# Remote-controlled toy spider

**Who and why**
- Children from 6, and adults who like to startle people. Our brand sells it online as a gift.
- It must look large and alive from across a room. Most returns in this trade are toys broken in the post or on the first day.

**What it does**
- Runs over hard indoor floors, forwards and back, and steers. Its legs move as it goes and its eyes light up.
- A two-handed controller drives it and switches the lights.

**Targets**
- 100,000 sets a year. Retail about US$30; factory cost at most US$9.
- At least 250 mm across the legs. In motion, at most 350 × 320 mm and 90 mm high.
- Controller at most 140 × 110 × 70 mm, sticks included.
- Toy, controller and lead together at most 450 g.
- 0.4 to 0.6 m/s. Radio reach 10 m at 2.4 GHz.
- 30 minutes' driving on a charge; recharged within 3 hours.

**Rough use**
- Falls of 850 mm onto a hard floor.
- Children will hold a leg or block the drive while it runs. The drive must survive.
- Thumbs press the controls with up to 50 N.
- A damaged leg is replaced at home with a small screwdriver, not by returning the toy.

**Must fit**
- Spider: charged through a USB-C plug, with 13 × 7 mm free for its grip. The lead's other end is USB-A.
- Controller: AA cells, up to 14.5 × 50.5 mm each.
- EN 71 and EN IEC 62115: batteries reached only with a tool, and cover fasteners that stay with the cover.

**Maker**
- A toy factory with moulding, painting, printing and assembly lines. Its suppliers cover metal pressing, die casting, turned and wire parts, rubber, textiles, electronics, motors, batteries and packaging.

**Design reasoning**

## What the floor and the child ask

I plan on a 240 g spider, a 120 g controller with its cells and a 10 g lead. The spider then weighs 2.4 N and brings 0.24 × 9.81 × 0.85 = 2.0 J to the floor in the specified fall. The normal load is small. What sizes the parts is a held leg, a blocked wheel or a landing on one leg tip.

## Legs that swing, wheels that carry

Walking on the legs is the obvious layout. A leg tip about 109 mm from its pivot, swinging 10° each way, makes a 38 mm stride. With two sets of legs taking turns, a cycle carries the body 76 mm, so 0.4 m/s needs more than five cycles a second, with the spider's weight on the leg pivots.

So the spider rolls on two hidden 30 mm wheels, and the legs swing just clear of the floor. Their tips are drawn 4.5 mm up and hang up to 3 mm lower on the pivots' play.

For steering, one drive motor with a steering actuator loses to two equal motors run at different speeds. A third motor for the legs would add cost, so each drive motor also swings the four legs on its side.

The front must follow sideways when the wheels differ. Fixed rollers would scrub, so the head rides on two swivelling casters with 2.5 mm of trail. They stand either side of the lithium cell, which takes the middle.

## Twenty-seven to one

The motor is a 130-size brushed can that gives about 0.35 mN m at 8,000 rpm. Two 3:1 stages would turn the wheels at 890 rpm, or 1.4 m/s, which is far too fast. Three stages give 27:1: 296 rpm and π × 0.030 × 296 / 60 = 0.47 m/s.

With three quarters of the torque arriving, each axle gets 0.35 × 27 × 0.75 = 7 mN m. The legs may take 2.5 mN m of that. The rest gives about 0.3 N at each tyre, or a quarter of the spider's weight from the pair, which is ample on a level floor.

The gears are module 0.5 and, but for the motors' brass pinions, acetal. The first two of each train turn on 2 mm steel pins, and all bearings are greased plain bores. Ball bearings would add cost for nothing at these loads. All shafts lie in one plane, where the two halves of the ABS gear case meet, so assembly is laying parts in and closing the lid.

## When a child holds on

By its speed line the motor stalls at 0.35 / (1 − 8,000 / 9,500) = 2.2 mN m, or about 45 mN m at the axle. Something must give before the teeth do.

The last gear is therefore loose on the axle, and a spring presses it against ramped dogs on a pinion that is fast on the axle. The spring has a rate of 79,000 × 0.4⁴ / (8 × 3.2³ × 5) = 1.5 N/mm and is compressed 2.6 mm, for 4 N. I estimate slip at 18 to 27 mN m, still to be tested. The leg drive branches off after this clutch, so a held leg slips it as well as a blocked wheel. Near the ends of the stroke the crank's leverage grows, and the leg must bend instead.

## One bar, four legs

The axle's 14-tooth pinion turns a 28-tooth crank gear at 148 rpm. Its pin, with a 2.1 mm throw, moves a slide bar fore and aft. Each leg root turns on a chassis post and has a drive pin 12 mm from it, so the swing is asin(2.1 / 12) = 10° each way.

On the first and third roots the drive pin is inboard of the post; on the second and fourth it is outboard. One bar thus swings neighbours against each other, with no second crank. The roots are symmetrical, so two mouldings serve all eight places.

## A leg that bends and comes off

ABS would make a stiffer leg, but one that can snap. Polypropylene bends aside. I estimate that it starts to yield at about 7 N on the tip. On the longest leg that puts 7 × 127 / 12 = 74 N on the drive pin, so roots and bars are acetal.

A groove underneath keeps the leg's wall near 2.2 mm, which saves mass and cooling time. The legs curve in plan, so each mould has a stepped parting. Each leg ends in a tapered key with two corner radii, so it fits one way round only. One screw from below, outside the body, releases it, so a spare leg can be posted on its own.

## Shells and eyes

At 100,000 a year, steel moulds pay for themselves. The chassis, head and abdomen are ABS with 1.5 mm walls, thin enough for the mass limit, and are screwed together from below so that no screw shows on top.

Eight red 3 mm lamps lie in a moulded carrier on a small board, which goes into the head as one unit. A slide in the head's mould forms the eight holes.

## Controller without potentiometers

Proportional sticks need potentiometers or other position sensors. The cost aim rules them out, so each stick rocks on two silicone domes whose carbon pills close pads on the board. The same domes return the stick. The left stick drives and the right one steers.

The sticks' rims and the buttons' legs land on the board, so a hard thumb does not crush the domes. Two AA cells lie side by side in a box on the back, above the grips.

## Power, radio and wires

Two motors at 0.26 A, eight eyes at 10 mA each and the electronics draw about 0.62 A, or 2.3 W at 3.7 V. A 500 mAh cell lasts 0.5 / 0.62 = 0.8 h. Charging at 240 mA takes 2.1 h plus the final taper.

A quarter wave at 2.4 GHz is 31 mm, so each end has a stiff wire of that length. Motors, eyes and cell have keyed plugs. The eyes' plug is a smaller series, so no motor lead fits their socket. No wire crosses a moving joint.

Both battery covers have waisted screws. The 2.2 mm thread cannot drop out of the cover's 1.9 mm hole.

## Building and mending it

The gearbox is closed first and set on two chassis pegs, which also fix the middle of the legs' stroke. The receiver, casters, leg roots and slide bars go in from above, and one deck holds roots, bars and casters down. Then come the feelers, head, abdomen and legs, and last the cell and its hatch. All but two of the 35 ordinary screws are 2.2 × 8 mm. The legs and both battery covers come off without opening the body.

## Check against the brief

- **Size:** met. About 288 mm across the legs at rest (at least 250); about 303 × 274 mm in motion with play taken up (at most 350 × 320); 80 mm high (at most 90).
- **Controller:** met, about 126 × 98 × 60 mm with sticks (at most 140 × 110 × 70).
- **Mass:** met by estimate, 370 g of 450.
- **Speed:** met by calculation, 0.47 m/s at 3.7 V, 0.54 at 4.2 V and 0.41 at 3.3 V (0.4 to 0.6 asked).
- **Driving time:** met by calculation, about 48 minutes on a new cell against 30.
- **Charging time and radio reach:** to be tested.
- **850 mm fall:** to be tested. A landing on one leg can leave it bent. One screw replaces it, but this stays open until the buyer says whether a bent leg may count; if not, the leg must be thickened, and its root and drive with it. At the leg's yield load I estimate 60 MPa in the root against 65 MPa for acetal, which is a thin margin, so its 4 mm web must grow.
- **Held leg or wheel:** to be tested, with the clutch's slip torque.
- **50 N thumb:** about 10 MPa in the light button's legs, against about 40 for ABS. The power button's legs stand outboard of its wall and bend its flange. The ear alone would see 25 × 1.65 / (2.6 × 1.1² / 6) = 79 MPa, so the 1.1 mm flange must be thickened; then that button, the sticks and the board are to be tested.
- **Leg replacement, USB-C, AA cells:** met. The USB-C socket's mouth lies 0.1 mm inside the belly's flat outer face, so the plug's grip stays outside and has its 13 × 7 mm free. Two 14.5 mm cells take 29 of their bay's 29.8 mm; 50.5 mm leaves 3.8 mm for the spring.
- **Standards:** covers designed to suit; approval to be tested.
- **Cost:** not costed; the parts must be priced against US$9. Shared motors, dome keys, plain bores and common leg roots serve it.
- **Post:** no packaging is designed yet; it needs its own drop test.
- **Driving, steering, lights:** the firmware is still to be written, with a stop on a lost signal.

Weak spots: two nubs under the head stand 1 mm off the floor, so carpet edges and doorsills will stop it. The charging socket faces down, so the spider must be turned over to charge. The sticks give no speed control. By the drawn sizes they close their contacts at about 8° of 15°, but tolerances and the rubber's give bring this nearer the stop; how near must be worked out. The controller's cell box is deeper than the cells need.

design.py (build123d, millimetres) builds the pieces and their assembly, and ends with product, the parts list, where each made piece names the folder of its shop programs. Its other words: bodies: what moves as one, the first standing still; joins: how the copies of a body hold; joints: a tree, each at 0 in the pose drawn; stops: copies that meet at the end of a range; loops: pins that close a linkage; couples: gears, screws, belts and cables; rolls: how it runs on the floor; cables: drawn only; order: each copy with the way it comes from, and how far; show: about six seconds of the product at work; along: threaded on before the wire is fixed; beside: lies by the product; bends: pressed aside as the other moves; yearly: how many are made in a year; spec: the ratings, loads, sizes and flows of such a product; drives: what moves each axis. Part 1 of 3:

FILE: design.py
"""Radio-controlled toy spider with its hand controller and charging lead. The head points to -y; +x is the spider's left."""

import functools
import math
from itertools import accumulate

from build123d import *


# Mouldings
WALL, RIB, DRAFT, POST_DRAFT = 1.5, 1.2, 1, 0.6
WALL_R, RIB_R, ROOT_R = WALL / 2, RIB / 2, 0.4  # in the corners of shells, in those of thinner walls, and at the roots of ribs and bosses
PLAY, GLUE_GAP, SHAFT_GRIP, TYRE_GRIP = 0.2, 0.05, 0.03, 0.6  # of running fits, of a cemented seat, of presses on steel shafts, and the tyre's stretch

# Thread-forming screws and their bosses; the long ones hold the gearbox
SCREW_D, SCREW_L, LONG_SCREW_L, SCREW_HEAD = 2.2, 8, 9.5, 4.2
PILOT, PILOT_DEPTH, PILOT_MOST, CLEAR_HOLE, BOSS, WELL, SPIGOT = 1.75, 7.5, 10.5, 2.7, 4.4, 5, 1
COVER_SCREW_L, NECK_D, NECK_L, CAPTIVE_HOLE = 12, 1.5, 6.6, 1.9  # a cover's screw is waisted, and its thread keeps it in the cover's hole

# Body
BELLY, SEAM, LOW_SEAM, STEP_Y = 3, 21, 12, 19  # the seam steps down behind the legs
FLOOR, DECK = BELLY + WALL, SEAM - WALL
BAND = 16.5  # the crease under the head's seam
CHEEK_LINE_Y, CHEEK_LINE_DEPTH, CHEEK_TURN = -57, 0.45, -27  # the upright line behind it, and the way the wall faces there
HEAD_Y = -43.3
HEAD = [(43, SEAM), (42.2, 28), (40.2, 34), (36.6, 40), (31.8, 45), (25.6, 48.8), (17, 51.6), (0, 53.4)]  # radius, height
ABDOMEN_Y, ABDOMEN_Z, ABDOMEN_R, ABDOMEN_HALF = 34, 8.7, 55.8, 60
HULL = [  # half of the chassis: x, y at the seam, and x, y at the belly
    (0, -86.1, 0, -74), (14.6, -83.5, 13.5, -72), (27.5, -76.1, 26.5, -66), (37.1, -64.7, 36.2, -59.5), (42.3, -51.5, 41.5, -51),
    (44.8, -37, 44.1, -37), (45.8, -22, 45.1, -22), (46.2, -9, 45.5, -9), (48, 2, 47.3, 2), (52.4, 13, 51.7, 13), (55.2, 24, 54.4, 24),
    (56, 36, 55.2, 36), (54, 50, 53.2, 49.8), (49, 63.2, 48.3, 62.8), (40.8, 75.2, 40.2, 74.6), (29.4, 85.3, 29, 84.6),
    (15.4, 91.9, 15.2, 91.1), (0, 94.2, 0, 93.4)]
FANG_X = 7
FANG = [(-78.8, 6.8, SEAM), (-79.3, 6, 14), (-80.5, 4.5, 9.2), (-81.6, 2.9, 6.3), (-82.1, 1.3, 5.1)]  # y, radius, height
GUARD_X, GUARD_Y = 59, (19.6, 21.6)  # the rib behind the last leg
NUBS, NUB_D, NUB_Z = [(28.8, -62.2)], 4, 1  # under the cheeks; they land when the head is pressed down
EYES = {"A": (7.8, 43), "B": (19, 39.3), "C": (4.6, 36), "D": (15, 32)}  # x, z of each pair
EYE_D, EYE_L, EYE_PROUD, EYE_HOLE, LEAD_D, LEAD_PITCH, LEAD_BEND = 3, 5.3, 1, 3.4, 0.5, 2.54, 1.5
HEAD_SCREWS, HEAD_SEAT = [(21, -34)], 34
ABDOMEN_SCREWS, ABDOMEN_SEAT = [(48.8, 38.8), (0, 85)], 14
DECK_SCREWS = [(19.3, -44), (27, 11.5)]
DECK_FRONT, DECK_WINDOW = -52, (26.5, -40, 8)  # half width, front, rear

# Legs: the knuckles' x, y, z, half thickness, and height of the knob
LEGS = {
    1: [(54.5, -45, 36, 4.2, 0), (64.5, -47, 64, 4.5, 1.7), (78.3, -64, 72.5, 5.1, 2.2), (98.5, -105.5, 61.5, 4.6, 2.2), (97.8, -123.7, 20.5, 4, 0)],
    2: [(70.5, -25.7, 59, 4.6, 1.8), (92, -31.8, 71, 4.9, 2.2), (126.5, -49.3, 61, 4.5, 2.2), (134.5, -71.3, 20, 4, 0)],
    3: [(76, -0.7, 55, 4.6, 1.8), (98, 3.4, 72.8, 4.9, 2), (127.3, 20.3, 60.2, 4.4, 2), (140, 40, 20, 4, 0)],
    4: [(71, 25, 51, 5.1, 1.2), (84, 42.5, 71.5, 5.1, 2.2), (98.3, 83.3, 64.3, 4.6, 2.8), (99, 120.2, 20, 4, 0)]}
LEG_FOOT = {1: (3.8, 0.3), 2: (4, 0.3), 3: (4, 0.3), 4: (4.5, 0.6)}  # half thickness at the socket, and how far outboard of its peg the foot stands
LEG_PILOT = {1: PILOT_MOST, 2: PILOT_DEPTH, 3: PILOT_DEPTH, 4: PILOT_DEPTH}  # the upright foot of the first is cored deeper
LEG_WALL, LEG_PLAN_R, KNUCKLE_R = 2.2, 17, 8
TIP_Z, TIP_D, TIP_END_D, TIP_OUT = 4.5, 5.4, 3.8, 0.7  # the pivots' play lets the tips hang 2.2 to 3 lower
PEG, PEG_L, PEG_R = (6.6, 5.6), 5.8, (2.4, 1.2)  # its inboard corners are the rounder, so a leg fits one way round only
FEELER = [(15.5, -75.5, SEAM, 2.4, 0), (16, -85, 21.4, 2.5, 0), (17.8, -93.3, 24.5, 2.5, 0.5), (11.2, -100, 17.2, 2.1, 0.5), (4.6, -100.3, 9, 1, 0)]
FEELER_PLAN_R, FEELER_KNUCKLE_R, FEELER_HOLE = 7, 4.5, (15.9, 5.8)  # the hole's x and diameter
FEELER_BAR, FEELER_SCREWS = (18.5, -77, -69.5, 19.3, 21.3), [(13, -72.4)]  # half width, front, rear, bottom, top

# Leg drive; all of it is stronger than a leg, which bends aside first
ROOT_BOTTOM, ROOT_TOP, SOCKET, SOCKET_R = 4.9, 14, (9, 7.8), (3.4, 2.4)
PIVOTS = {1: (39.8, -45), 2: (30.3, -21.2), 3: (41, -5.3), 4: (35.5, 10)}
SHORT_REACH, LONG_REACH, LEVER = 11, 21.5, 12  # from the pivot to the socket and to the pin
REACH = {1: SHORT_REACH, 2: LONG_REACH, 3: SHORT_REACH, 4: LONG_REACH}
ARM = {1: -LEVER, 2: LEVER, 3: -LEVER, 4: LEVER}
NOTCH = {1: (4.4, 4.4), 2: (5.9, 5.9), 3: (4.4, 5.2), 4: (5.8, 9)}  # in the chassis wall, before and behind each pivot
POST_D, HUB_D, SLEEVE_D, WEB, WEB_R, LEVER_H = 4.4, 7.2, 6.7, 4, 1.2, 7
DRIVE_PIN, CRANK_PIN, THROW = 3.6, 4, 2.1
BAR_Z, BAR_T, YOKE_X, YOKE_CHEEK, YOKE_BRIDGE, YOKE_CORNER = ROOT_TOP + PLAY, 2.8, (45.3, 48.8), 5, 6, 3.5
BAR = [(27, -50), (33, -50), (35.8, -47), (35.8, -30.5), (43.2, -26), (43.2, -16.5), (37.2, -9.5), (37.2, -1), (44, 4.8), (49.5, 4.8), (51.9, 7.5), (51.9, 12.5),
       (YOKE_X[1], 16.5), (YOKE_X[1], 21), (YOKE_X[0], 21), (YOKE_X[0], 13.1), (29.7, 13.1), (29.7, 8.2), (24.4, 1), (24.4, -24.5), (25.6, -27.5), (25.6, -48.6)]
BAR_RESTS = [(31, -32), (35, 2.5)]
SWING = math.degrees(math.asin(THROW / LEVER))

# Wheel drive; x is given for the left side
MODULE, BACKLASH, PRESSURE_ANGLE = 0.5, 0.1, 20
STAGES = {"motor": (9, 27, 0.4), "first": (10, 30, 0.4), "second": (10, 30, 0.4), "axle": (14, 28, 0.2)}  # pinion, wheel, profile shift
CENTRES = {stage: MODULE * (pinion + wheel) / 2 for stage, (pinion, wheel, _) in STAGES.items()}
RATIO = {stage: wheel / pinion for stage, (pinion, wheel, _) in STAGES.items()}
WHEEL_D, RIM_D, WHEEL_X, TYRE_X = 30, 25, (21, 28.5), (22.6, 28.4)
WHEEL_HUB, WHEEL_HUB_X = 5, 31  # the hub runs on through the case's middle wall, which backs the axle up in a fall
AXLE_D, AXLE_BORE, AXLE_Y, AXLE_Z, AXLE_X, AXLE_CHAMFER = 2.5, 2.65, 35.5, WHEEL_D / 2, (18.7, 43.7), 0.3
YOKE_SLOT_TOP = AXLE_Z + THROW + CRANK_PIN / 2 + 2 * PLAY
CRANK_Y, SECOND_Y = AXLE_Y - CENTRES["axle"], AXLE_Y + CENTRES["second"]
FIRST_Y = SECOND_Y + CENTRES["first"]
MOTOR_Y = FIRST_Y + CENTRES["motor"]
MOTOR_X, MOTOR_D, MOTOR_FLATS, MOTOR_L, MOTOR_BOSS, MOTOR_REAR_BOSS, MOTOR_TABS = 29, 20.1, 15.1, 25, 6.1, (10, 2.3), 6.6  # 130 size can motor
FIRST_X, SECOND_X, OUTPUT_X, CRANK_X = (31.7, 33.5), (34.3, 36.3), (37, 39.2), (39.6, 41.6)  # faces of the gear wheels
GEAR_BAY = (31.2, 38.6, 42.3)  # its inner wall, and its outer wall at the motor and at the axle
PIN_D, PIN_L, PIN_X, GEAR_BORE, GEAR_HUB = 2, 14, 30.1, 2.15, 4.1
GATE_ROOM = 0.5  # beside the end of a gear or roller that bears the scar of its gate
JOURNAL_D, STUB_D, STUB_X, DOG_H, DOG_R = 9, 3, 29.6, 0.55, 2.9
SPRING_D, SPRING_WIRE, SPRING_FREE, SPRING_COILS = 3.6, 0.4, 8.6, 5  # 4.1 N as fitted
CASE_X, CASE_HALF, CASE_FRONT, CASE_REAR, WHEEL_BAY = 44.5, 9.8, 15.7, 76, (20.7, 19.5, 53)  # the bay's inner wall, front and rear
CASE_EDGE_R, WHEEL_GAP = 1.5, 28  # round the case's roof and floor, and the length of the opening under a wheel
CASE_SCREWS, CASE_EARS = [(0, 24), (0, 48)], [(48, 46)]
CASE_PEGS, CASE_PEG = [(35, 21)], 4  # they place the gearbox, and with it the middle of the legs' stroke

# Swivel casters under the head
CASTERS, TRAIL, CASTER_HOLE = [(23.6, -55)], 2.5, 12.8
ROLLER_D, ROLLER_W, ROLLER_PIN_L = 7, 3, 8
CASTER_DISC, CASTER_DISC_Z, CASTER_STEM, FORK_TOP = 14.4, FLOOR + 0.3, 3, 9.4

# Electrics of the spider
CELL, CELL_Y, CELL_PAD, CELL_PAD_R = (25, 30, 8), -46.3, (20, 22, 1), 3  # 802528 pouch with its protection board
CELL_BAY, CELL_BAY_Y = (26.8, 39.5, 11.2), -42.3  # width, length, depth
DOOR_T, DOOR_LEDGE, DOOR_SCREW, DOOR_CUP, TONGUE = 1.3, 1.1, 4.6, 7, 6  # of both doors
DOOR_SEAT, DOOR_CUP_H, DOOR_BOSS = 2, 3.4, 4.7  # how deep the screw's head lies, the cup round it, and the boss behind it
RECEIVER, RECEIVER_AT = (45, 35, 1.6), (0, -3, 10.6)
RECEIVER_SCREWS, RECEIVER_RESTS = [(18.5, 11)], [(19.5, -14.5)]  # on the board, as are the places below
USB_AT, SWITCH_AT, AERIAL_AT = (0, 12.5), (0, -13.5), (-20, -9.5)
AERIAL_L, AERIAL_D, AERIAL_RISES = 31, 0.7, (18, 6)  # on the receiver and on the transmitter
CELL_SOCKET, CELL_SOCKET_SIZE = (-8.7, -14.2), (7.9, 6.25, 4.8)  # JST S3B-PH-K under the board, with its mouth in the cell bay; width, pins to mouth, height
SOCKETS = {"eyes": (10, -14, 0), "left motor": (19, 2, 90), "right motor": (-19, 2, -90)}  # x, y, turn
SERIES = {"cell": "PH", "eyes": "ZH", "left motor": "PH", "right motor": "PH"}  # the eyes have a smaller series, so that no motor's plug fits their socket
PLUG_PITCH, PLUG_HOLE, PLUG_MATED = {"PH": 2, "ZH": 1.5}, {"PH": 0.75, "ZH": 0.73}, {"PH": 7.8, "ZH": 5.6}  # JST PH and ZH: pitch, hole in the board, height when mated
SOCKET_SIZE, SOCKET_OFF = {"PH": (5.9, 4.5, 6), "ZH": (4.5, 3.5, 4.5)}, {"PH": 0.55, "ZH": 0.45}  # JST B2B-PH-K and B2B-ZR-3.4, and from the pins to their middle
CHARGE_LAMPS, CHARGE_WINDOW = {"Charging LED": (11.5, 14.5), "Charged LED": (11.5, 9.8)}, 2.6  # under the board, each over a hole in the belly
USB_LEGS, USB_PEGS, USB_PEG_HOLE, USB_H = (2.4, 2.15), 3.75, 0.7, 7.5  # upright USB-C socket
SWITCH_PINS, SWITCH_LEGS, SWITCH_LEG_HOLE, SWITCH_TRAVEL = (-2, 0, 2), 4.1, 1.5, 2
EYE_BOARD = [(9, -81), (19.5, -78), (29, -68), (29, -60)]  # half of it
EYE_BOARD_Z, EYE_BOARD_T, EYE_SCREWS, EYE_WIRES = 25.5, 1.2, [(24.5, -64)], (1.5, -62.5)
CARRIER_PEGS, CARRIER_PEG, CARRIER_FIN, CARRIER_SADDLE = [(13, -68)], 2, 1.5, (3.6, 1.2)  # the saddle's width and length
PAD_HOLE, MOUNT_HOLE = 0.9, 2.4  # in the boards, for a lead and for a screw

# Hand controller, about the middle between its sticks on the seam of its shells
PAD = [  # half of it: x, y at the seam, and x, y where the face turns flat
    (0, 32, 0, 27), (15, 33, 15, 28), (25.3, 37.8, 26, 32), (38.4, 35.8, 36.8, 30), (50, 28.7, 45.5, 24), (58, 12, 51.5, 10), (62.3, -9.7, 54, -9.7),
    (62.8, -30.5, 54, -29), (60.8, -48, 53, -43), (55, -58, 50.5, -49.5), (47.5, -60.5, 47, -51), (39.4, -56.6, 42.8, -48.5), (32.2, -46, 37, -40),
    (26, -34, 30, -29), (18.4, -29.5, 20.5, -24.3), (0, -28, 0, -23.3)]
PAD_FACE, PAD_BACK = 11, -10
PAD_BLEND = 2  # where the back turns flat
PAD_AT, PAD_YAW, PAD_TILT = (-62.3, 292.3, 34.4), 26, 29
STICK_X, STICK_BALL, STICK_SWING, STICK_RING = 33.5, 14.5, 15, (11.3, 13, 18.2, 2.2)  # the ring's hole, crest and foot radii, and its height
CAP_D, CAP_Z, STEM_D = 20, (17.3, 22.3), 4
TRUNNION_D, TRUNNION_END, STICK_FEET = 3.2, 18, 4.6
BUTTONS = {"Light button": (2, 13, 14), "Power button": (-17.5, 7.6, 13)}  # y, diameter, height
BUTTON_TRAVEL, LAMP_Y, BEZEL_SHARE, BEZEL_H = 1.2, 22.3, 0.24, 0.9  # a bezel's width is that share of its button's
BUTTON_EAR = (2.8, 2.6)  # how far it stands out, and its width
GRAIN, GRAIN_PITCH, GRAIN_D, GRAIN_H = [(52, 14), (50.5, -6), (43.5, -22), (44.5, -40), (50, -53), (55, -52), (59.5, -34), (59, -10)], 2.8, 1.3, 0.3  # the pimpled patch on each grip
DOME_D, DOME_H, DOME_PEGS, DOME_PEG = 9, 5.2, 2.8, 1.4
PILL_D, PILL_T, PILL_GAP, DOME_PRELOAD = 2.8, 0.5, 0.9, 0.2  # a key closes before its stick or button meets the stop
TRANSMITTER = [(22, -24), (53, -19), (53, 8), (48, 19.5), (22, 20.5), (14, 26)]  # half of it
TRANSMITTER_TOP, TRANSMITTER_T = -1.7, 1.6
TRANSMITTER_SCREWS, TRANSMITTER_WIRES, TRANSMITTER_AERIAL = [(20, -15), (44, 14.8)], [(-24, 17), (-28, 17)], (20, 12)
PAD_SCREWS, PAD_SEAT = [(43, 24.5), (48, -38)], -3.5
BOX_X, BOX_Y, BOX_Z = 38, (-5.3, 29.3), -36.4  # the cell box on the back
AA_D, AA_L, AA_PITCH, AA_BAY = 14.3, 50.3, 14.7, (29.8, 56.5, 16.6)  # IEC LR6, and the bay's width, length and depth
AA_SADDLE = 15  # from the bay's middle
CONTACT_T, CONTACT_W, CONTACT_TAB, CONTACT_PIP, CONTACT_PRESS, CONTACT_GRIP = 0.5, 10, 3, 0.8, 0.3, 0.08

# Charging lead: where each plug's grip begins and the way it points; shell, grip and length of the relief
USB_A, USB_C = ((-299, 209), 143, (12, 4.5, 12), (15.5, 7.5, 18), 6), ((-228.5, 215), 146, (8.25, 2.4, 6.65), (11, 6, 17), 5.5)  # USB-A and USB-C
LEAD = [(-264, 252), (-239, 263), (-221, 261.5), (-210, 253.5), (-209.5, 244.5)]
LEAD_CORD = 2.5

UP, DOWN = (Align.CENTER, Align.CENTER, Align.MIN), (Align.CENTER, Align.CENTER, Align.MAX)


def both(points):
    """Each place and its mirror image in x."""
    return [(side * x, *rest) for x, *rest in points for side in ((1, -1) if x else (1,))]


def whole(half):
    return [*half, *[(-x, y) for x, y in half[::-1]]]


def lean(height, draft=DRAFT):
    return abs(height) * math.tan(math.radians(draft))


def block(x0, x1, y0, y1, z0, z1, draft=DRAFT):
    """A box that has its sizes at z0 and narrows towards z1."""
    rims = [Wire.make_polygon([(min(x0, x1) + d, y0 + d, z), (max(x0, x1) - d, y0 + d, z), (max(x0, x1) - d, y1 - d, z), (min(x0, x1) + d, y1 - d, z)])
            for z, d in ((z0, 0), (z1, lean(z1 - z0, draft)))]
    return Solid.make_loft(rims, ruled=True)


def post(x, y, d, tip, root, draft=DRAFT):
    """An upright round post that is d across at its tip and widens towards its root."""
    plane = Plane((x, y, tip), z_dir=(0, 0, root - tip))
    if not draft:
        return Solid.make_cylinder(d / 2, abs(root - tip), plane)
    return Solid.make_cone(d / 2, d / 2 + lean(root - tip, draft), abs(root - tip), plane)


def rod(d, start, end):
    way = Vector(end) - Vector(start)
    return Solid.make_cylinder(d / 2, way.length, Plane(start, z_dir=way))


def pocket(x0, x1, y0, y1, z0, z1, draft=DRAFT):
    """A drafted extrusion of a rectangle, from z0 up to z1."""
    return Solid.extrude_taper(Face.make_rect(abs(x1 - x0), y1 - y0, Plane(((x0 + x1) / 2, (y0 + y1) / 2, z0))), (0, 0, z1 - z0), draft)


def level(shape, z):
    """Its edges that lie flat at that height."""
    return ShapeList(edge for edge in shape.edges() if all(abs((edge @ t).Z - z) < 1e-4 for t in (0, 0.5, 1)))


def rounded(body, radius, mouth):
    """A pocket, or the outside of one, with all its edges rounded but those of its mouth at that height."""
    return body.fillet(radius, body.edges() - level(body, mouth))


def roots_on(shape, z):
    """The edges round all that stands free on the floors at that height."""
    return ShapeList(edge for floor in shape.faces().filter_by(Plane.XY).filter_by_position(Axis.Z, z - 1e-4, z + 1e-4) for wire in floor.inner_wires() for edge in wire.edges())


def outline(half, z, inset=0.0):
    """The closed, symmetric curve through half of its points, which run from one end of the y axis to the other."""
    points = [Vector(x, y, z) for x, y in half] + [Vector(-x, y, z) for x, y in half[-2:0:-1]]
    turn = 1 if half[0][1] < half[-1][1] else -1
    ways = [(after - before).normalized() for before, after in zip(points[-1:] + points, points[1:] + points[:1])]
    points = [p + Vector(-way.Y, way.X) * turn * inset for p, way in zip(points, ways)]
    return Wire([Edge.make_spline(points, periodic=True, parameters=list(range(len(points) + 1)))])


def between(rows, share):
    return [(x0 + (x1 - x0) * share, y0 + (y1 - y0) * share) for x0, y0, x1, y1 in rows]


@functools.cache
def hull(wall=0.0):
    """The chassis as a solid, lofted in a left and a right half; with a wall, the room inside it, which runs past the seam."""
    band = between(HULL, 0.2)
    if wall:
        rims = [outline(between(HULL, 1 - 0.055 * wall), BELLY + wall, 1.1 * wall), outline(band, BAND, 1.1 * wall), outline(between(HULL, -0.04), SEAM + 1, wall)]
    else:
        rims = [outline(between(HULL, 1), BELLY, 0.8), outline(between(HULL, 0.97), BELLY + 1), outline(band, BAND), outline(between(HULL, 0), SEAM)]
    return Solid.make_loft([Wire([rim.edge().trim(0, 0.5), rim.edge().trim(0.5, 1)]) for rim in rims], ruled=True)


@functools.cache
def head_dome(wall=0.0):
    """The head as a solid from below the seam; with a wall, the room inside it."""
    points = [Vector(r, 0, z) for r, z in HEAD]
    ways = [Vector(-0.05, 0, 1).normalized(), *((b - a).normalized() for a, b in zip(points, points[2:])), Vector(-1, 0, 0)]
    points = [p + Vector(-way.Z, 0, way.X) * wall for p, way in zip(points, ways)]
    points[0] -= ways[0] * (1.5 + wall)
    crown = Edge.make_spline(points, [ways[0], ways[-1]])
    foot = Vector(0, 0, points[0].Z)
    section = Face(Wire([crown, Edge.make_line(points[-1], foot), Edge.make_line(foot, points[0])]))
    return Solid.revolve(section, 360, Axis.Z).rotate(Axis.Z, 90).translate((0, HEAD_Y, 0))


@functools.cache
def abdomen_dome(wall=0.0):
    """The whole spheroid of the abdomen; with a wall, the room inside it."""
    plane = Plane((0, ABDOMEN_Y, ABDOMEN_Z), x_dir=(0, 1, 0), z_dir=(-1, 0, 0))
    arc = Edge.make_ellipse(ABDOMEN_HALF - wall, ABDOMEN_R - wall, plane, 0, 180)
    return Solid.revolve(Face(Wire([arc, Edge.make_line(arc @ 1, arc @ 0)])), 360, Axis(plane.origin, (0, 1, 0)))


def above(z):
    return block(-200, 200, -200, 200, z, z + 200, 0)


def below(z):
    return block(-200, 200, -200, 200, z, z - 200, 0)


def limb_stations(knuckles, plan_r, knuckle_r, standing):
    """Stations along a limb, in one list for each shank and knuckle: middle, sideways, outward, half thickness, knob, and level run from the nearer end."""
    with BuildLine() as plan:
        FilletPolyline(*[k[:2] for k in knuckles], radius=plan_r)
    runs = [0, *accumulate(math.dist(a[:2], b[:2]) for a, b in zip(knuckles, knuckles[1:]))]
    with BuildLine() as side:
        FilletPolyline(*[(run, k[2]) for run, k in zip(runs, knuckles)], radius=knuckle_r)
    course, parts = plan.wire(), []
    for n, edge in enumerate(side.edges().sort_by(Axis.X)):
        first, last, stations = knuckles[(n + 1) // 2], knuckles[n // 2 + 1], []
        count = (7 if first[4] else 3) if n % 2 else 6
        for i in range(count):
            t = i / (count - 1)
            forward = (edge @ 0).X < (edge @ 1).X
            at, slope = (edge @ t, edge % t) if forward else (edge @ (1 - t), -(edge % (1 - t)))
            share = min(max(at.X / runs[-1], 0), 1)
            heading = course % share
            outward = heading * -slope.Y + Vector(0, 0, slope.X)
            if at.X < 1e-6 and standing:
                outward = -heading
            if at.X > runs[-1] - 1e-6:
                outward = heading
            waist = 0 if n % 2 else 0.09 * slope.X ** 2 * math.sin(math.pi * t)
            knob = first[4] * math.sin(math.pi * t) ** 2 if n % 2 else 0
            stations.append(((course @ share) + Vector(0, 0, at.Y), Vector(-heading.Y, heading.X), outward,
                             (first[3] + (last[3] - first[3]) * t) * (1 - waist), knob, min(at.X - 1, runs[-1] - at.X)))
        parts.append(stations)
    return parts


def limb_section(middle, sideways, outward, half, knob, run, grooved):
    """An arch over the widest line, and under it a keel, or two lips with a groove between them that runs out at the limb's ends."""
    spot = lambda across, high: middle + sideways * across + outward * high
    arch = lambda wide, foot, top, a, b: Edge.make_bezier(*[spot(wide * u, foot + (top - foot) * v) for u, v in ((1, 0), (a, 0.55), (b, 1.32), (-b, 1.32), (-a, 0.55), (-1, 0))])
    widest, lip, mouth = -0.3 * half, -0.85 * half, half - LEG_WALL + 0.4
    back = arch(half, widest, half + knob, 0.88 + 0.04 * knob, 0.72 + 0.11 * knob)  # a knob is fuller than the shank
    if not grooved:
        return Wire([back, arch(-half, widest, -half, 0.88, 0.72)])
    lips = [Edge.make_bezier(spot(s * half, widest), spot(s * (half - 0.3), 0.6 * lip + 0.4 * widest), spot(s * (half - 0.7), lip - 0.15), spot(s * mouth, lip)) for s in (-1, 1)]
    roof = min(half + 0.6 * knob - LEG_WALL, 0.8 * run - 0.6 * half)
    return Wire([back, lips[0], arch(-mouth, lip, roof, 0.78, 0.6), lips[1]])


def limb(parts, grooved=True):
    """The shanks and knuckles, lofted one by one and sewn into one solid."""
    sections = [[limb_section(*station, grooved) for station in stations] for stations in parts]
    skins = [face for wires in sections for face in Shell.make_loft(wires).faces()]
    return Solid(Shell([*skins, Face(sections[0][0]), Face(sections[-1][-1])])).fix()


@functools.cache
def pad_half(depth, wall=0.0):
    """One half of the controller as a solid, from its seam to the flat at that depth; with a wall, the room inside, which runs past the seam."""
    way, rims = math.copysign(1, depth), []
    for share, high, slope in ((0, 0, 0), (0.07, 0.34, 12), (0.24, 0.64, 30), (0.55, 0.87, 55), (1, 1, 80)):
        z = depth * high - way * wall * (math.sin(math.radians(slope)) if 0 < high < 1 else 1 if high else 0.4)
        rims.append(outline(between(PAD, share), z, wall * math.cos(math.radians(slope))))
    return Solid.make_loft(rims)


def upright(x, y):
    """A sketch plane through the upright axis at x, y: its x is the radius and its y the height."""
    return Plane((x, y, 0), x_dir=(1, 0, 0), z_dir=(0, -1, 0))


# Features that several pieces share

def screw_well(x, y, mouth, seat):
    """A tube that sinks a screw in from the outside at mouth and takes a boss's tip at seat: its outside, and what is cut from it."""
    way = math.copysign(1, seat - mouth)
    head = seat - way * WALL
    return post(x, y, WELL + 2 * RIB, seat + way * SPIGOT, mouth + way * WALL / 2, 0.6), [
        post(x, y, WELL, head, mouth - way, 0.6), post(x, y, CLEAR_HOLE, head - way, seat + way, 0), post(x, y, BOSS + PLAY, seat, seat + 2 * way * SPIGOT, 4)]


def pilot(x, y, tip, way, depth=PILOT_DEPTH):
    """A cored hole for a screw, which has its size half way down the thread."""
    depth = min(depth, PILOT_MOST)
    return post(x, y, PILOT - 2 * lean(depth - PILOT_DEPTH / 2, POST_DRAFT), tip + way * depth, tip, POST_DRAFT)


def door_outline(bay, grow):
    """A door over a bay that lies along y, with an ear for the screw at -y."""
    width, length, _ = bay
    with BuildSketch() as shape:
        RectangleRounded(width + 2 * (DOOR_LEDGE + grow), length + 2 * (DOOR_LEDGE + grow), 1.5 + grow)
        with Locations((0, -length / 2 - DOOR_SCREW + 2)):
            SlotCenterToCenter(4, DOOR_CUP + 1 + 2 * grow, rotation=90)
    return shape.sketch


def bay_walls(bay):
    """What stands round a cell bay inside a shell whose outer face is z = 0."""
    width, length, depth = bay
    screw = -length / 2 - DOOR_SCREW
    with BuildPart() as walls:
        add(rounded(pocket(-width / 2 - RIB, width / 2 + RIB, -length / 2 - RIB, length / 2 + RIB, WALL / 2, depth + RIB, 0.6), RIB_R + RIB, WALL / 2))
        extrude(door_outline(bay, PLAY + RIB).moved(Pos(Z=WALL / 2)), DOOR_T + RIB - WALL / 2)
        fillet(roots_on(walls, DOOR_T + RIB), RIB_R)
        top = DOOR_SEAT + COVER_SCREW_L + 1.6
        add([post(0, screw, DOOR_CUP + 2.8, DOOR_CUP_H + RIB, WALL / 2), post(0, screw, DOOR_BOSS, top, 4, POST_DRAFT),
             block(-1.7, 1.7, screw, -length / 2 - RIB / 2, 4, min(top, depth + RIB) - 0.5, POST_DRAFT)])  # a rib ties the boss to the bay
    return walls.part


def bay_room(bay):
    """What the door's side of the mould forms: the rebate, the bay, the screw's cup, the room that it backs out into and its pilot, and the gate for the tongue."""
    width, length, depth = bay
    screw = -length / 2 - DOOR_SCREW
    with BuildPart() as room:
        extrude(door_outline(bay, PLAY).moved(Pos(Z=-1)), DOOR_T + 1)
        add([rounded(pocket(-width / 2, width / 2, -length / 2, length / 2, 1, depth, 0.6), RIB_R, 1), post(0, screw, DOOR_CUP + 2 * PLAY, DOOR_CUP_H, 1, 0),
             post(0, screw, CLEAR_HOLE - 0.1, DOOR_SEAT + NECK_L, 1, POST_DRAFT), pilot(0, screw, DOOR_SEAT + NECK_L - 0.1, 1, COVER_SCREW_L - NECK_L + 0.6),
             block(-TONGUE / 2 - 0.4, TONGUE / 2 + 0.4, length / 2 - 1, length / 2 + DOOR_LEDGE + PLAY, 1, 3.6, 3)])
    return room.part


def tongue_room(bay):
    """Over the skin behind the rebate, where the door's tongue hooks on. It runs up the whole wall, so that the core draws out of it."""
    end = bay[1] / 2 + DOOR_LEDGE + PLAY
    return block(-TONGUE / 2 - 0.4, TONGUE / 2 + 0.4, end - 0.15, end + 3, WALL, bay[2] + 2, -POST_DRAFT)


def door(bay):
    length = bay[1]
    screw = -length / 2 - DOOR_SCREW
    with BuildPart() as lid:
        extrude(door_outline(bay, 0), DOOR_T)
        with Locations((0, screw)):
            Cylinder(DOOR_CUP / 2, DOOR_CUP_H, align=UP)
            Cylinder(WELL / 2, DOOR_SEAT, align=UP, mode=Mode.SUBTRACT)
            Cylinder(CAPTIVE_HOLE / 2, DOOR_CUP_H, align=UP, mode=Mode.SUBTRACT)
        with BuildSketch(Plane.YZ.shift_origin((0, length / 2, 0))):
            Polygon((-0.6, 1), (DOOR_LEDGE, 1), (DOOR_LEDGE, WALL + 0.1), (2.6, WALL + 0.1), (3.1, 2), (3.1, 2.8), (-0.6, 2.8), align=None)
        extrude(amount=TONGUE / 2, both=True)
    return lid.part


# Body

CELL_BAY_AT = Pos(0, CELL_BAY_Y, BELLY)
on_receiver = lambda x, y: (RECEIVER_AT[0] + x, RECEIVER_AT[1] + y)


def fangs(wall=0.0):
    rows = [(FANG[0][0], FANG[0][1], SEAM + 0.5), *FANG[1:3], (FANG[3][0], FANG[3][1] + 0.2, FANG[3][2] + 0.6)] if wall else FANG
    return [Solid.make_loft([Wire.make_circle(r - wall, Plane((x, y, z))) for y, r, z in rows]) for x in (FANG_X, -FANG_X)]


def over_seam(front, middle):
    """All that lies over the chassis' rim, which is at front under the head, at middle beside the legs, and low round the abdomen."""
    with BuildPart() as room:
        with BuildSketch(Plane.YZ):
            step = [(DECK_FRONT - 0.3, front), (DECK_FRONT - 0.1, middle)] if front != middle else []
            Polygon((-200, front), *step, (STEP_Y - 0.5, middle), (STEP_Y, LOW_SEAM), (200, LOW_SEAM), (200, 200), (-200, 200), align=None)
        extrude(amount=200, both=True)
    return room.part


def leg_notches():
    """One for each root; between the last two the wall ends under the slide bar."""
    spans = [(PIVOTS[n][1] - before, PIVOTS[n][1] + behind, FLOOR + 0.1) for n, (before, behind) in NOTCH.items()] + [(PIVOTS[3][1], PIVOTS[4][1], ROOT_TOP - PLAY)]
    return [block(side * 39, side * 66, front, rear, sill, SEAM + 2, -2.2) for front, rear, sill in spans for side in (1, -1)]


def feeler_holes():
    x, d = FEELER_HOLE
    return [rod(d, (side * x, -77, SEAM), (side * x, -90, SEAM)) for side in (1, -1)]


def cheek_line(side):
    """A V groove up the chassis' wall, through its foot, its crease and its rim."""
    heights = (BELLY + 1.1, BAND - 0.1, SEAM - 0.1)
    wall = [max(at.X for at, _ in hull().find_intersection_points(Axis((0, CHEEK_LINE_Y, z), (1, 0, 0)))) for z in heights]
    vee = [Vector(x, y).rotate(Axis.Z, CHEEK_TURN) for x, y in ((-CHEEK_LINE_DEPTH, 0), (1, -1.8), (1, 1.8))]
    rims = [Wire.make_polygon([(side * (x + v.X), CHEEK_LINE_Y + v.Y, z + past) for v in vee]) for x, z, past in zip(wall, heights, (-1.5, 0, 0.5))]
    return Solid.make_loft(rims, ruled=True)


def socket_notch():
    """Where the cell's socket reaches into the bay."""
    (x, y), (wide, long, high) = on_receiver(*CELL_SOCKET), CELL_SOCKET_SIZE
    return block(x - wide / 2 - 0.3, x + wide / 2 + 0.3, y - long - 0.3, y - 2, RECEIVER_AT[2] - high - 0.3, DECK, -3.5)


def chassis_wells():
    return [screw_well(x, y, BELLY, seat) for places, seat in ((HEAD_SCREWS, HEAD_SEAT), (ABDOMEN_SCREWS, ABDOMEN_SEAT)) for x, y in both(places)]


def pivot_post(x, y):
    with BuildPart() as pivot:
        with BuildSketch(upright(x, y)):
            Polygon((0, FLOOR - 0.3), (HUB_D / 2 - 0.5, FLOOR - 0.3), (HUB_D / 2 - 0.5, ROOT_BOTTOM - 0.1), (POST_D / 2 + lean(ROOT_TOP - ROOT_BOTTOM, POST_DRAFT), ROOT_BOTTOM - 0.1),
                    (POST_D / 2 - lean(DECK - 0.7 - ROOT_TOP, POST_DRAFT), DECK - 0.7), (POST_D / 2 - 0.45, DECK - 0.2), (0, DECK - 0.2), align=None)
        revolve(axis=Axis((x, y, 0), (0, 0, 1)))
    return pivot.part


def nub(x, y):
    with BuildPart() as bump:
        add(post(x, y, NUB_D, NUB_Z, FLOOR - 0.3))
        fillet(bump.edges().group_by(Axis.Z)[0], NUB_D / 2 - 0.5)
    return bump.part


def case_peg(x, y):
    with BuildPart() as peg:
        add(post(x, y, CASE_PEG, AXLE_Z - CASE_HALF + RIB + 0.5, FLOOR - 0.3, 0))
        chamfer(peg.edges().group_by(Axis.Z)[-1], 0.5)
    return peg.part


def make_chassis():
    board = RECEIVER_AT[2]
    bosses = both([(*at, DECK) for at in DECK_SCREWS] + [(*at, AXLE_Z - WALL) for at in CASE_EARS] + [(*on_receiver(*at), board) for at in RECEIVER_SCREWS])
    seats = chassis_wells()
    with BuildPart() as chassis:
        # the hull with its fangs, nubs and guard ribs, hollowed, and cut down to the seam
        add([hull(), *fangs(), *[nub(*at) for at in both(NUBS)], *[block(side * 52, side * GUARD_X, *GUARD_Y, LOW_SEAM + 1, FLOOR) for side in (1, -1)]])
        add([hull(WALL).fillet(WALL_R, level(hull(WALL), FLOOR)), *fangs(WALL)], mode=Mode.SUBTRACT)
        add([over_seam(SEAM, DECK), *feeler_holes(), *leg_notches(), cheek_line(1), cheek_line(-1)], mode=Mode.SUBTRACT)
        # rests for the slide bars, the receiver and the gearbox, and its pegs; bosses, wells and the cell bay; then the legs' pivots
        add([*[post(x, y, 2.6, BAR_Z - 0.05, FLOOR - 0.3) for x, y in both(BAR_RESTS)],
             *[post(*on_receiver(x, y), 2.4, board, FLOOR - 0.3) for x, y in both(RECEIVER_RESTS)],
             *[block(-15, 15, y - RIB / 2, y + RIB / 2, FLOOR - 0.3, AXLE_Z - CASE_HALF - 0.1) for y in (WHEEL_BAY[1], CASE_REAR - 1.5)],
             *[case_peg(*at) for at in both(CASE_PEGS)],
             *[post(x, y, BOSS, FEELER_BAR[3], FLOOR - 0.3, 0.6) & hull(WALL / 2) for x, y in both(FEELER_SCREWS)],
             *[post(x, y, BOSS, top, FLOOR - 0.3, 0.6) for x, y, top in bosses], *[seat for seat, _ in seats], CELL_BAY_AT * bay_walls(CELL_BAY)])
        fillet(roots_on(chassis, FLOOR), ROOT_R)
        add([pivot_post(x, y) for x, y in both(PIVOTS.values())])
        add([*[pilot(x, y, top, -1, top - FLOOR + 0.8) for x, y, top in bosses], *[pilot(x, y, FEELER_BAR[3], -1) for x, y in both(FEELER_SCREWS)],
             *[cut for _, cuts in seats for cut in cuts], CELL_BAY_AT * bay_room(CELL_BAY), CELL_BAY_AT * tongue_room(CELL_BAY), socket_notch()], mode=Mode.SUBTRACT)
        # openings for the wheels, the casters, the USB-C plug's grip, the charge lamps and the switch
        with BuildSketch(Plane.XY.offset(BELLY)):
            with Locations(*both([((WHEEL_BAY[0] + MOTOR_X) / 2 + 0.2, AXLE_Y)])):
                RectangleRounded(8.4, 24.5, 1)
            with Locations(*both(CASTERS)):
                Circle(CASTER_HOLE / 2)
            with Locations(*[on_receiver(*at) for at in CHARGE_LAMPS.values()]):
                Circle(CHARGE_WINDOW / 2)
            with Locations(on_receiver(*USB_AT)):
                RectangleRounded(14, 8.4, 2.5)
            with Locations(on_receiver(*SWITCH_AT)):
                RectangleRounded(6.5, 3.2, 0.8)
        extrude(amount=WALL, mode=Mode.SUBTRACT)
    return chassis.part


def head_y(x, z):
    """Where the face lies at x, z."""
    (r0, z0), (r1, z1) = next((a, b) for a, b in zip(HEAD, HEAD[1:]) if a[1] <= z <= b[1])
    return HEAD_Y - math.sqrt((r0 + (r1 - r0) * (z - z0) / (z1 - z0) + 0.15) ** 2 - x * x)


eye_back = lambda eye: round(head_y(*EYES[eye]) - EYE_PROUD + EYE_L, 1)


def eye_holes():
    return [rod(EYE_HOLE, (x, eye_back(eye) + 2.5, z), (x, -100, z)) for eye, at in EYES.items() for x, z in both([at])]


def make_head_shell():
    carrier = EYE_BOARD_Z + EYE_BOARD_T + WALL
    with BuildPart() as head:
        add(head_dome())
        add([head_dome(WALL), below(SEAM)], mode=Mode.SUBTRACT)  # the dome runs on, whole, under the abdomen
        add([*eye_holes(), *feeler_holes()], mode=Mode.SUBTRACT)
        bosses = both([(*at, HEAD_SEAT) for at in HEAD_SCREWS] + [(*at, carrier) for at in EYE_SCREWS])
        add([post(x, y, BOSS, tip, 60, 0.6) & head_dome(WALL / 2) for x, y, tip in bosses])
        add([pilot(x, y, tip, 1, PILOT_MOST) for x, y, tip in bosses], mode=Mode.SUBTRACT)
    return head.part


def make_abdomen_shell():
    with BuildPart() as abdomen:
        add(abdomen_dome())
        add(abdomen_dome(WALL), mode=Mode.SUBTRACT)
        add(over_seam(SEAM, SEAM).moved(Pos(Y=0.7)), mode=Mode.INTERSECT)
        add(head_dome(-0.15), mode=Mode.SUBTRACT)  # it laps over the head
        add([post(x, y, BOSS, ABDOMEN_SEAT, 60, 0.6) & abdomen_dome(WALL / 2) for x, y in both(ABDOMEN_SCREWS)])
        add([pilot(x, y, ABDOMEN_SEAT, 1, PILOT_MOST) for x, y in both(ABDOMEN_SCREWS)], mode=Mode.SUBTRACT)
    return abdomen.part


def make_deck():
    half, front, rear = DECK_WINDOW
    with BuildPart() as deck:
        with BuildSketch(Plane.XY.offset(DECK)):
            add(Face(outline(between(HULL, 0.04), 0)))
            with Locations((0, DECK_FRONT + 0.1)):
                Rectangle(200, STEP_Y - 2 - DECK_FRONT, align=(Align.CENTER, Align.MIN), mode=Mode.INTERSECT)
            with Locations((0, CASTERS[0][1] - 5)):
                RectangleRounded(2 * CASTERS[0][0] + 16, 14, 2, align=(Align.CENTER, Align.MIN))
            with Locations((0, front)):
                RectangleRounded(2 * half, rear - front, 2, align=(Align.CENTER, Align.MIN), mode=Mode.SUBTRACT)
            with Locations((0, CASE_FRONT - 0.7)):
                RectangleRounded(2 * YOKE_X[1] + 1.2, 20, 0.8, align=(Align.CENTER, Align.MIN), mode=Mode.SUBTRACT)
            with Locations(*both(DECK_SCREWS)):
                Circle(CLEAR_HOLE / 2, mode=Mode.SUBTRACT)
        extrude(amount=WALL)
        # sleeves that steady the pivots and hold the short roots and the slide bars down, and sleeves for the casters' stems
        sleeves = both([(*at, BAR_Z + (BAR_T + PLAY) * (ARM[n] > 0)) for n, at in PIVOTS.items()])
        add([*[post(x, y, SLEEVE_D, z, DECK) for x, y, z in sleeves], *[post(x, y, CASTER_STEM + 2.8, FORK_TOP + 0.6, DECK) for x, y in both(CASTERS)]])
        add([*[post(x, y, POST_D + PLAY - lean(DECK - ROOT_TOP, POST_DRAFT), DECK, z, DRAFT) for x, y, z in sleeves],
             *[post(x, y, CASTER_STEM + PLAY, DECK, FORK_TOP, POST_DRAFT) for x, y in both(CASTERS)]], mode=Mode.SUBTRACT)
        mouths = both([(*at, FORK_TOP + 0.6, CASTER_STEM) for at in CASTERS]) + [(*sleeve, POST_D) for sleeve in sleeves]
        add([post(x, y, d, z + 0.5, z, 40) for x, y, z, d in mouths], mode=Mode.SUBTRACT)  # lead-ins
    return deck.part


def make_cell_hatch():
    with BuildPart() as hatch:
        add(door(CELL_BAY))
    return hatch.part


def feeler_stations():
    return limb_stations(FEELER, FEELER_PLAN_R, FEELER_KNUCKLE_R, False)


def make_feelers():
    half, front, rear, bottom, top = FEELER_BAR
    with BuildPart() as feelers:
        add(limb(feeler_stations(), grooved=False))
        mirror(about=Plane.YZ)
        with BuildSketch(Plane.XY.offset(bottom)):
            with Locations((0, front)):
                RectangleRounded(2 * half, rear - front, 0.5, align=(Align.CENTER, Align.MIN))
            with Locations(*both(FEELER_SCREWS)):
                Circle(CLEAR_HOLE / 2, mode=Mode.SUBTRACT)
        extrude(amount=top - bottom)
    return feelers.part


# Legs

socket_at = lambda n, side=1: (side * (PIVOTS[n][0] + REACH[n]), PIVOTS[n][1], ROOT_TOP)


def leg_stations(number):
    """About the top of the leg's socket."""
    x0, y0, z0 = socket_at(number)
    knuckles = [(x - x0, y - y0, z - z0, *rest) for x, y, z, *rest in LEGS[number]]
    half, shift = LEG_FOOT[number]
    foot = Vector(knuckles[0][:2]).normalized() * shift
    return limb_stations([(foot.X, foot.Y, 0, half, 0), *knuckles], LEG_PLAN_R, KNUCKLE_R, True)


def key_outline(size, radii):
    """A rectangle whose inboard (-x) and outboard corners are rounded to their own radii."""
    with BuildSketch() as key:
        Rectangle(*size)
        for end, radius in zip((0, -1), radii):
            fillet(key.vertices().group_by(Axis.X)[end], radius)
    return key.sketch


def leg_peg():
    """The tapered key under a leg's foot, which a screw from below draws into the root's socket."""
    with BuildPart() as peg:
        extrude(key_outline(PEG, PEG_R), -PEG_L, taper=DRAFT)
    return peg.part


@functools.cache
def make_left_leg(number):
    parts = leg_stations(number)
    ankle, _, outward, *_ = parts[-1][-1]
    toe, tip = ankle + outward * TIP_OUT, TIP_Z - ROOT_TOP
    with BuildPart() as leg:
        add(limb(parts))
        with BuildSketch(upright(toe.X, toe.Y)) as claw:
            Polygon((0, tip), (TIP_END_D / 2, tip), (TIP_D / 2, toe.Z), (0, toe.Z), align=None)
            fillet(claw.vertices().group_by(Axis.Y)[0].sort_by(Axis.X)[-1], 1.4)
        revolve(axis=Axis(toe, (0, 0, 1)))
        add(leg_peg())
        chamfer(leg.faces().filter_by(Plane.XY).sort_by_distance((0, 0, -PEG_L))[0].edges(), 0.3)
        add(pilot(0, 0, -PEG_L, 1, LEG_PILOT[number]), mode=Mode.SUBTRACT)
    return leg.part


def make_right_leg(number):
    with BuildPart() as leg:
        add(make_left_leg(number).mirror(Plane.YZ))
    return leg.part


def leg_root(reach, arm):
    """About its pivot; x points outward, and z = 0 is its top."""
    bottom = ROOT_BOTTOM - ROOT_TOP
    with BuildPart() as root:
        with BuildSketch() as plan:  # hub, web and socket
            Circle(HUB_D / 2)
            Rectangle(reach, WEB, align=(Align.MIN, Align.CENTER))
            add(key_outline(SOCKET, SOCKET_R).moved(Pos(X=reach)))
            fillet([corner for corner in plan.vertices() if abs(abs(corner.Y) - WEB / 2) < 1e-6], WEB_R)
        extrude(amount=bottom, taper=DRAFT)
        if arm < 0:  # an inboard lever; an outboard one is the web itself
            with BuildSketch():
                SlotCenterPoint((arm / 2, 0), (arm, 0), WEB)
            extrude(amount=-LEVER_H, taper=DRAFT)
        with Locations((arm, 0)):
            Cylinder(DRIVE_PIN / 2, BAR_T + 2 * PLAY, align=UP)
        chamfer(root.edges().group_by(Axis.Z)[-1], 0.3)
        add([post(0, 0, POST_D + PLAY, 0, bottom, POST_DRAFT), Pos(reach, 0) * leg_peg(),
             post(reach, 0, CLEAR_HOLE, 0, bottom, 0), post(reach, 0, SCREW_HEAD + 0.5, -PEG_L - RIB, bottom)], mode=Mode.SUBTRACT)
    return root.part


def make_short_leg_root():
    return leg_root(SHORT_REACH, -LEVER)


def make_long_leg_root():
    return leg_root(LONG_REACH, LEVER)


def yoke_slot():
    """Open below, and round at the top."""
    half = (CRANK_PIN + PLAY) / 2
    centre = YOKE_SLOT_TOP - half
    with BuildPart() as slot:
        with BuildSketch(Plane.YZ.offset(YOKE_X[0] - 1)):
            with BuildLine():
                splay = half + lean(centre, POST_DRAFT)
                Polyline((CRANK_Y - half, centre), (CRANK_Y - splay, 0), (CRANK_Y + splay, 0), (CRANK_Y + half, centre))
                ThreePointArc((CRANK_Y + half, centre), (CRANK_Y, centre + half), (CRANK_Y - half, centre))
            make_face()
        extrude(amount=YOKE_X[1] - YOKE_X[0] + 2, dir=(1, 0, 0))
    return slot.part


def make_left_slide_bar():
    half = (CRANK_PIN + PLAY) / 2 + YOKE_CHEEK
    with BuildPart() as bar:
        with BuildSketch(Plane.XY.offset(BAR_Z)):
            Polygon(*BAR, align=None)
            for n, (x, y) in PIVOTS.items():
                opening = {1: -2, 2: 2}.get(n, 0)  # the first two pins lie in open forks
                with Locations((x + ARM[n] - math.copysign(0.1, ARM[n]) + opening, y)):
                    SlotCenterToCenter(0.6 + 2 * abs(opening), DRIVE_PIN + PLAY, mode=Mode.SUBTRACT)
                if ARM[n] > 0:  # the second and fourth pivots guide it
                    with Locations((x, y + (n == 4) * 2)):
                        SlotCenterToCenter(2 * THROW + 0.8 + (n == 4) * 4, POST_D + PLAY, rotation=90, mode=Mode.SUBTRACT)
        extrude(amount=BAR_T)
        # the yoke over the crank pin
        add([block(*YOKE_X, CRANK_Y - half, CRANK_Y + half, BAR_Z, z, POST_DRAFT) for z in (YOKE_SLOT_TOP + YOKE_BRIDGE, AXLE_Z - THROW - 1)])
        chamfer(bar.edges().group_by(Axis.Z)[-1].filter_by(Axis.X), YOKE_CORNER)
        add(yoke_slot(), mode=Mode.SUBTRACT)
    return bar.part


def make_right_slide_bar():
    with BuildPart() as bar:
        add(make_left_slide_bar().mirror(Plane.YZ))
    return bar.part


# Wheel drive. The z of each turning piece is the x of the left side.

def gear_outline(teeth, shift, first_tooth):
    """Involute teeth; the first stands at that angle."""
    pressure, pitch = math.radians(PRESSURE_ANGLE), MODULE * teeth / 2
    base, root, tip = pitch * math.cos(pressure), pitch + MODULE * (shift - 1.25), pitch + MODULE * (min(shift, 0.3) + 1)
    involute = lambda a: math.tan(a) - a
    half = lambda r: (MODULE * (math.pi / 2 + 2 * shift * math.tan(pressure)) - BACKLASH / 2) / (2 * pitch) + involute(pressure) - involute(math.acos(min(base / r, 1)))
    polar = lambda r, a: (r * math.cos(a), r * math.sin(a))
    radii, edges = (base, (base + tip) / 2, tip), []
    for k in range(teeth):
        a, step = math.radians(first_tooth) + k * 2 * math.pi / teeth, 2 * math.pi / teeth
        rise, fall = [polar(r, a - half(r)) for r in radii], [polar(r, a + half(r)) for r in radii[::-1]]
        edges += [Edge.make_line(polar(root, a - half(base)), rise[0]), Edge.make_three_point_arc(*rise), Edge.make_line(rise[-1], fall[0]), Edge.make_three_point_arc(*fall),
                  Edge.make_line(fall[-1], polar(root, a + half(base))), Edge.make_three_point_arc(polar(root, a + half(base)), polar(root, a + step / 2), polar(root, a + step - half(base)))]
    return Face(Wire(edges))


def pinion(stage, z):
    teeth, _, shift = STAGES[stage]
    return gear_outline(teeth, shift, 180).moved(Pos(Z=z))


def gear_wheel(stage, z):
    _, teeth, shift = STAGES[stage]
    return gear_outline(teeth, -shift, 180 / teeth).moved(Pos(Z=z))


def shank(d, z0, z1):
    return rod(d, (0, 0, z0), (0, 0, z1))


def dogs(radius, grow=0.0):
    """The clutch's four ramped dogs, which point to -z from z = 0."""
    with BuildPart() as cross:
        for plane in (Plane.XZ, Plane.YZ):
            with BuildSketch(plane):
                Polygon((-0.9, 0), (-0.4 + grow, -DOG_H - grow), (0.4 - grow, -DOG_H - grow), (0.9, 0), align=None)
            extrude(amount=radius + 1, both=True)
        Cylinder(radius, 4, mode=Mode.INTERSECT)
    return cross.part


def make_first_gear():
    start, end = (x - FIRST_X[0] for x in (GEAR_BAY[0] + GATE_ROOM, GEAR_BAY[1] - PLAY))
    with BuildPart() as gear:
        extrude(gear_wheel("motor", 0), FIRST_X[1] - FIRST_X[0])
        extrude(pinion("first", 0), SECOND_X[1] + 0.5 - FIRST_X[0])
        add(shank(GEAR_HUB, start, end))
        add(shank(GEAR_BORE, start, end), mode=Mode.SUBTRACT)
    return gear.part

def make_second_gear():
    start, end = (x - SECOND_X[0] for x in (GEAR_BAY[0] + GATE_ROOM, GEAR_BAY[2] - PLAY))
    with BuildPart() as gear:
        extrude(gear_wheel("first", 0), SECOND_X[1] - SECOND_X[0])
        extrude(pinion("second", 0), OUTPUT_X[1] + 0.6 - SECOND_X[0])
        add(shank(GEAR_HUB, start, end))
        add([shank(GEAR_BORE, start, end), post(0, 0, GEAR_BORE + 0.3, end - 3, end)], mode=Mode.SUBTRACT)
    return gear.part


def make_output_gear():
    width = OUTPUT_X[1] - OUTPUT_X[0]
    with BuildPart() as gear:
        extrude(gear_wheel("second", 0), width)
        add([dogs(DOG_R + PLAY, 0.05).moved(Pos(Z=width)), shank(AXLE_BORE, 0, width)], mode=Mode.SUBTRACT)
    return gear.part


def make_clutch_pinion():
    width = GEAR_BAY[2] - GATE_ROOM - OUTPUT_X[1]
    with BuildPart() as gear:
        extrude(pinion("axle", 0), width)
        add(dogs(DOG_R))
        add(shank(AXLE_D - SHAFT_GRIP, -1, width), mode=Mode.SUBTRACT)
    return gear.part


def make_crank_gear():
    stub, hub, collar, face, end = (x - CRANK_X[0] for x in (STUB_X, GEAR_BAY[0] + PLAY, GEAR_BAY[2] - PLAY, CASE_X + 2 * PLAY, YOKE_X[1] + 0.1))
    with BuildPart() as gear:
        extrude(gear_wheel("axle", 0), CRANK_X[1] - CRANK_X[0])
        add([shank(STUB_D, stub, hub), post(0, 0, STUB_D + 0.9, hub, 0, POST_DRAFT), shank(JOURNAL_D + 1.6, 0, collar), shank(JOURNAL_D, 0, face),
             post(0, THROW, CRANK_PIN - lean(end - face, POST_DRAFT), end, face, POST_DRAFT)])
        chamfer(gear.edges().group_by(Axis.Z)[-1] + gear.edges().group_by(Axis.Z)[0], 0.3)
        fillet(gear.edges().filter_by(GeomType.CIRCLE).filter_by_position(Axis.Z, face - 0.01, face + 0.01).sort_by(SortBy.RADIUS)[0], 0.3)
        with BuildSketch(Plane.XY.offset(face)):  # journal and pin are cored out
            with Locations((0, -1.8)):
                SlotOverall(5, 2.6)
        extrude(amount=1.2 - face, taper=DRAFT, mode=Mode.SUBTRACT)
        add(post(0, THROW, 1.4, 1.2, end, POST_DRAFT), mode=Mode.SUBTRACT)
    return gear.part


def make_half_axle():
    # It is knurled under the wheel and the clutch pinion; the knurls are drawn plain
    with BuildPart() as axle:
        Cylinder(AXLE_D / 2, AXLE_X[1] - AXLE_X[0], align=UP)
        chamfer(axle.edges().filter_by(GeomType.CIRCLE), AXLE_CHAMFER)
    return axle.part


def make_clutch_spring():
    with BuildPart() as spring:
        with BuildSketch():
            Circle(SPRING_D / 2)
            Circle(SPRING_D / 2 - SPRING_WIRE, mode=Mode.SUBTRACT)
        extrude(amount=OUTPUT_X[0] - WHEEL_HUB_X)
    return spring.part


def make_wheel():
    width, flange, rim, bore = WHEEL_X[1] - WHEEL_X[0], TYRE_X[0] - WHEEL_X[0], RIM_D / 2, (AXLE_D - SHAFT_GRIP) / 2
    hub, end, web = WHEEL_HUB / 2, WHEEL_HUB_X - WHEEL_X[0], 1.8
    with BuildPart() as wheel:
        with BuildSketch(Plane.XZ):
            Polygon((bore + 0.3, 0), (hub, 0), (hub + 0.2, 0.4), (rim + 1, 0.4), (rim + 0.9, flange), (rim, flange), (rim - lean(width - flange, POST_DRAFT), width - 0.5), (rim - 0.3, width - 0.1), (rim - RIB, width - 0.1),
                    (rim - RIB - 0.15, web), (hub + 0.15, web), (hub, width), (hub, end), (bore + 0.1, end), (bore, end - 0.4), (bore, 0.85), align=None)
        revolve(axis=Axis.Z)
        add([block(2, rim - 1, -0.55, 0.55, web - 0.1, width - 2).rotate(Axis.Z, 60 * k) for k in range(6)])
        fillet([edge for edge in wheel.edges(Select.NEW) if edge.center().Z < width - 2.1] + level(wheel, web), RIB_R)  # the pockets between the spokes
    return wheel.part


def make_tyre():
    width, bore = TYRE_X[1] - TYRE_X[0], (RIM_D - TYRE_GRIP) / 2
    with BuildPart() as tyre:
        with BuildSketch(Plane.XZ) as section:
            Polygon((bore, 0), (WHEEL_D / 2, 0), (WHEEL_D / 2, width), (bore, width), align=None)
            fillet(section.vertices().group_by(Axis.X)[-1], 1)
        revolve(axis=Axis.Z)
    return tyre.part


def make_front_roller():
    with BuildPart() as roller:
        with BuildSketch(Plane.XZ):
            with BuildLine():
                r, w, bore = ROLLER_D / 2, ROLLER_W / 2, GEAR_BORE / 2
                Polyline((r - 0.7, w - 0.3), (2.4, w - 0.3), (2.2, w), (bore, w), (bore, -w), (2.2, -w), (2.4, 0.3 - w), (r - 0.7, 0.3 - w))
                ThreePointArc((r - 0.7, 0.3 - w), (r, 0), (r - 0.7, w - 0.3))
            make_face()
        revolve(axis=Axis.Z)
    return roller.part


def make_roller_pin():
    # It is knurled at its upper end, which enters the fork last; the knurl is drawn plain
    with BuildPart() as pin:
        Cylinder(PIN_D / 2, ROLLER_PIN_L, align=UP)
        chamfer(pin.edges().filter_by(GeomType.CIRCLE), AXLE_CHAMFER)
    return pin.part


def roller_pin_hole(end=ROLLER_PIN_L):
    return rod(PIN_D - SHAFT_GRIP, (-ROLLER_PIN_L / 2, TRAIL, ROLLER_D / 2), (end, TRAIL, ROLLER_D / 2))


def roller_room():
    """Between the fork's cheeks; it is open below and behind."""
    half = ROLLER_W / 2 + GATE_ROOM
    return block(-half, half, TRAIL - ROLLER_D / 2 - 0.4, CASTER_DISC, ROLLER_D + 0.4, 0, -POST_DRAFT)


def make_caster_fork():
    """About the floor under its stem. The stem's end bears on the deck, and the disc keeps the fork over the belly's hole."""
    half = ROLLER_PIN_L / 2
    with BuildPart() as fork:
        with BuildSketch(Plane.XY.offset(CASTER_DISC_Z)):
            Circle(CASTER_DISC / 2)
        extrude(amount=RIB)
        add([block(-half, half, -2.7, TRAIL + 2.2, CASTER_DISC_Z, z) for z in (FORK_TOP, NUB_Z + 0.4)])
        chamfer(fork.edges().group_by(Axis.Z)[0].sort_by(Axis.Y)[0], 2.5)
        add(post(0, 0, CASTER_STEM, DECK, FORK_TOP, POST_DRAFT))
        fillet(fork.edges().group_by(Axis.Z)[-1], CASTER_STEM / 2 - 0.5)
        add([roller_room(), roller_pin_hole()], mode=Mode.SUBTRACT)
    return fork.part


GEAR_STEP, GEAR_TAIL, MOTOR_FACE = SECOND_Y + 4.2, MOTOR_Y + 3.9, MOTOR_X + 0.1
CASE_ROOF = CASE_HALF - RIB


def wheel_arch(side, grow):
    """The room over a wheel, whose sides run on from those of its bay; with a wall's thickness, its outside."""
    x0, x1, r = WHEEL_BAY[0] - grow, MOTOR_FACE + grow, WHEEL_D / 2 + 1 + grow
    return pocket(side * x0, side * x1, AXLE_Y - r - 1, AXLE_Y + r + 1, 0, r + 1) & rod(2 * r, (0, AXLE_Y, 0), (side * CASE_X, AXLE_Y, 0)) & above(CASE_ROOF - 1 + grow)


def wheel_bay(side, way):
    """It is arched in the upper half, and open in the lower."""
    side_x, front, rear = WHEEL_BAY
    with BuildPart() as bay:
        add(pocket(side * side_x, side * MOTOR_FACE, front, rear, 0, CASE_ROOF))
        add(wheel_arch(side, 0) if way > 0 else pocket(side * side_x, side * MOTOR_FACE, AXLE_Y - WHEEL_GAP / 2, AXLE_Y + WHEEL_GAP / 2, 0, CASE_HALF + 1))
    return bay.solid()
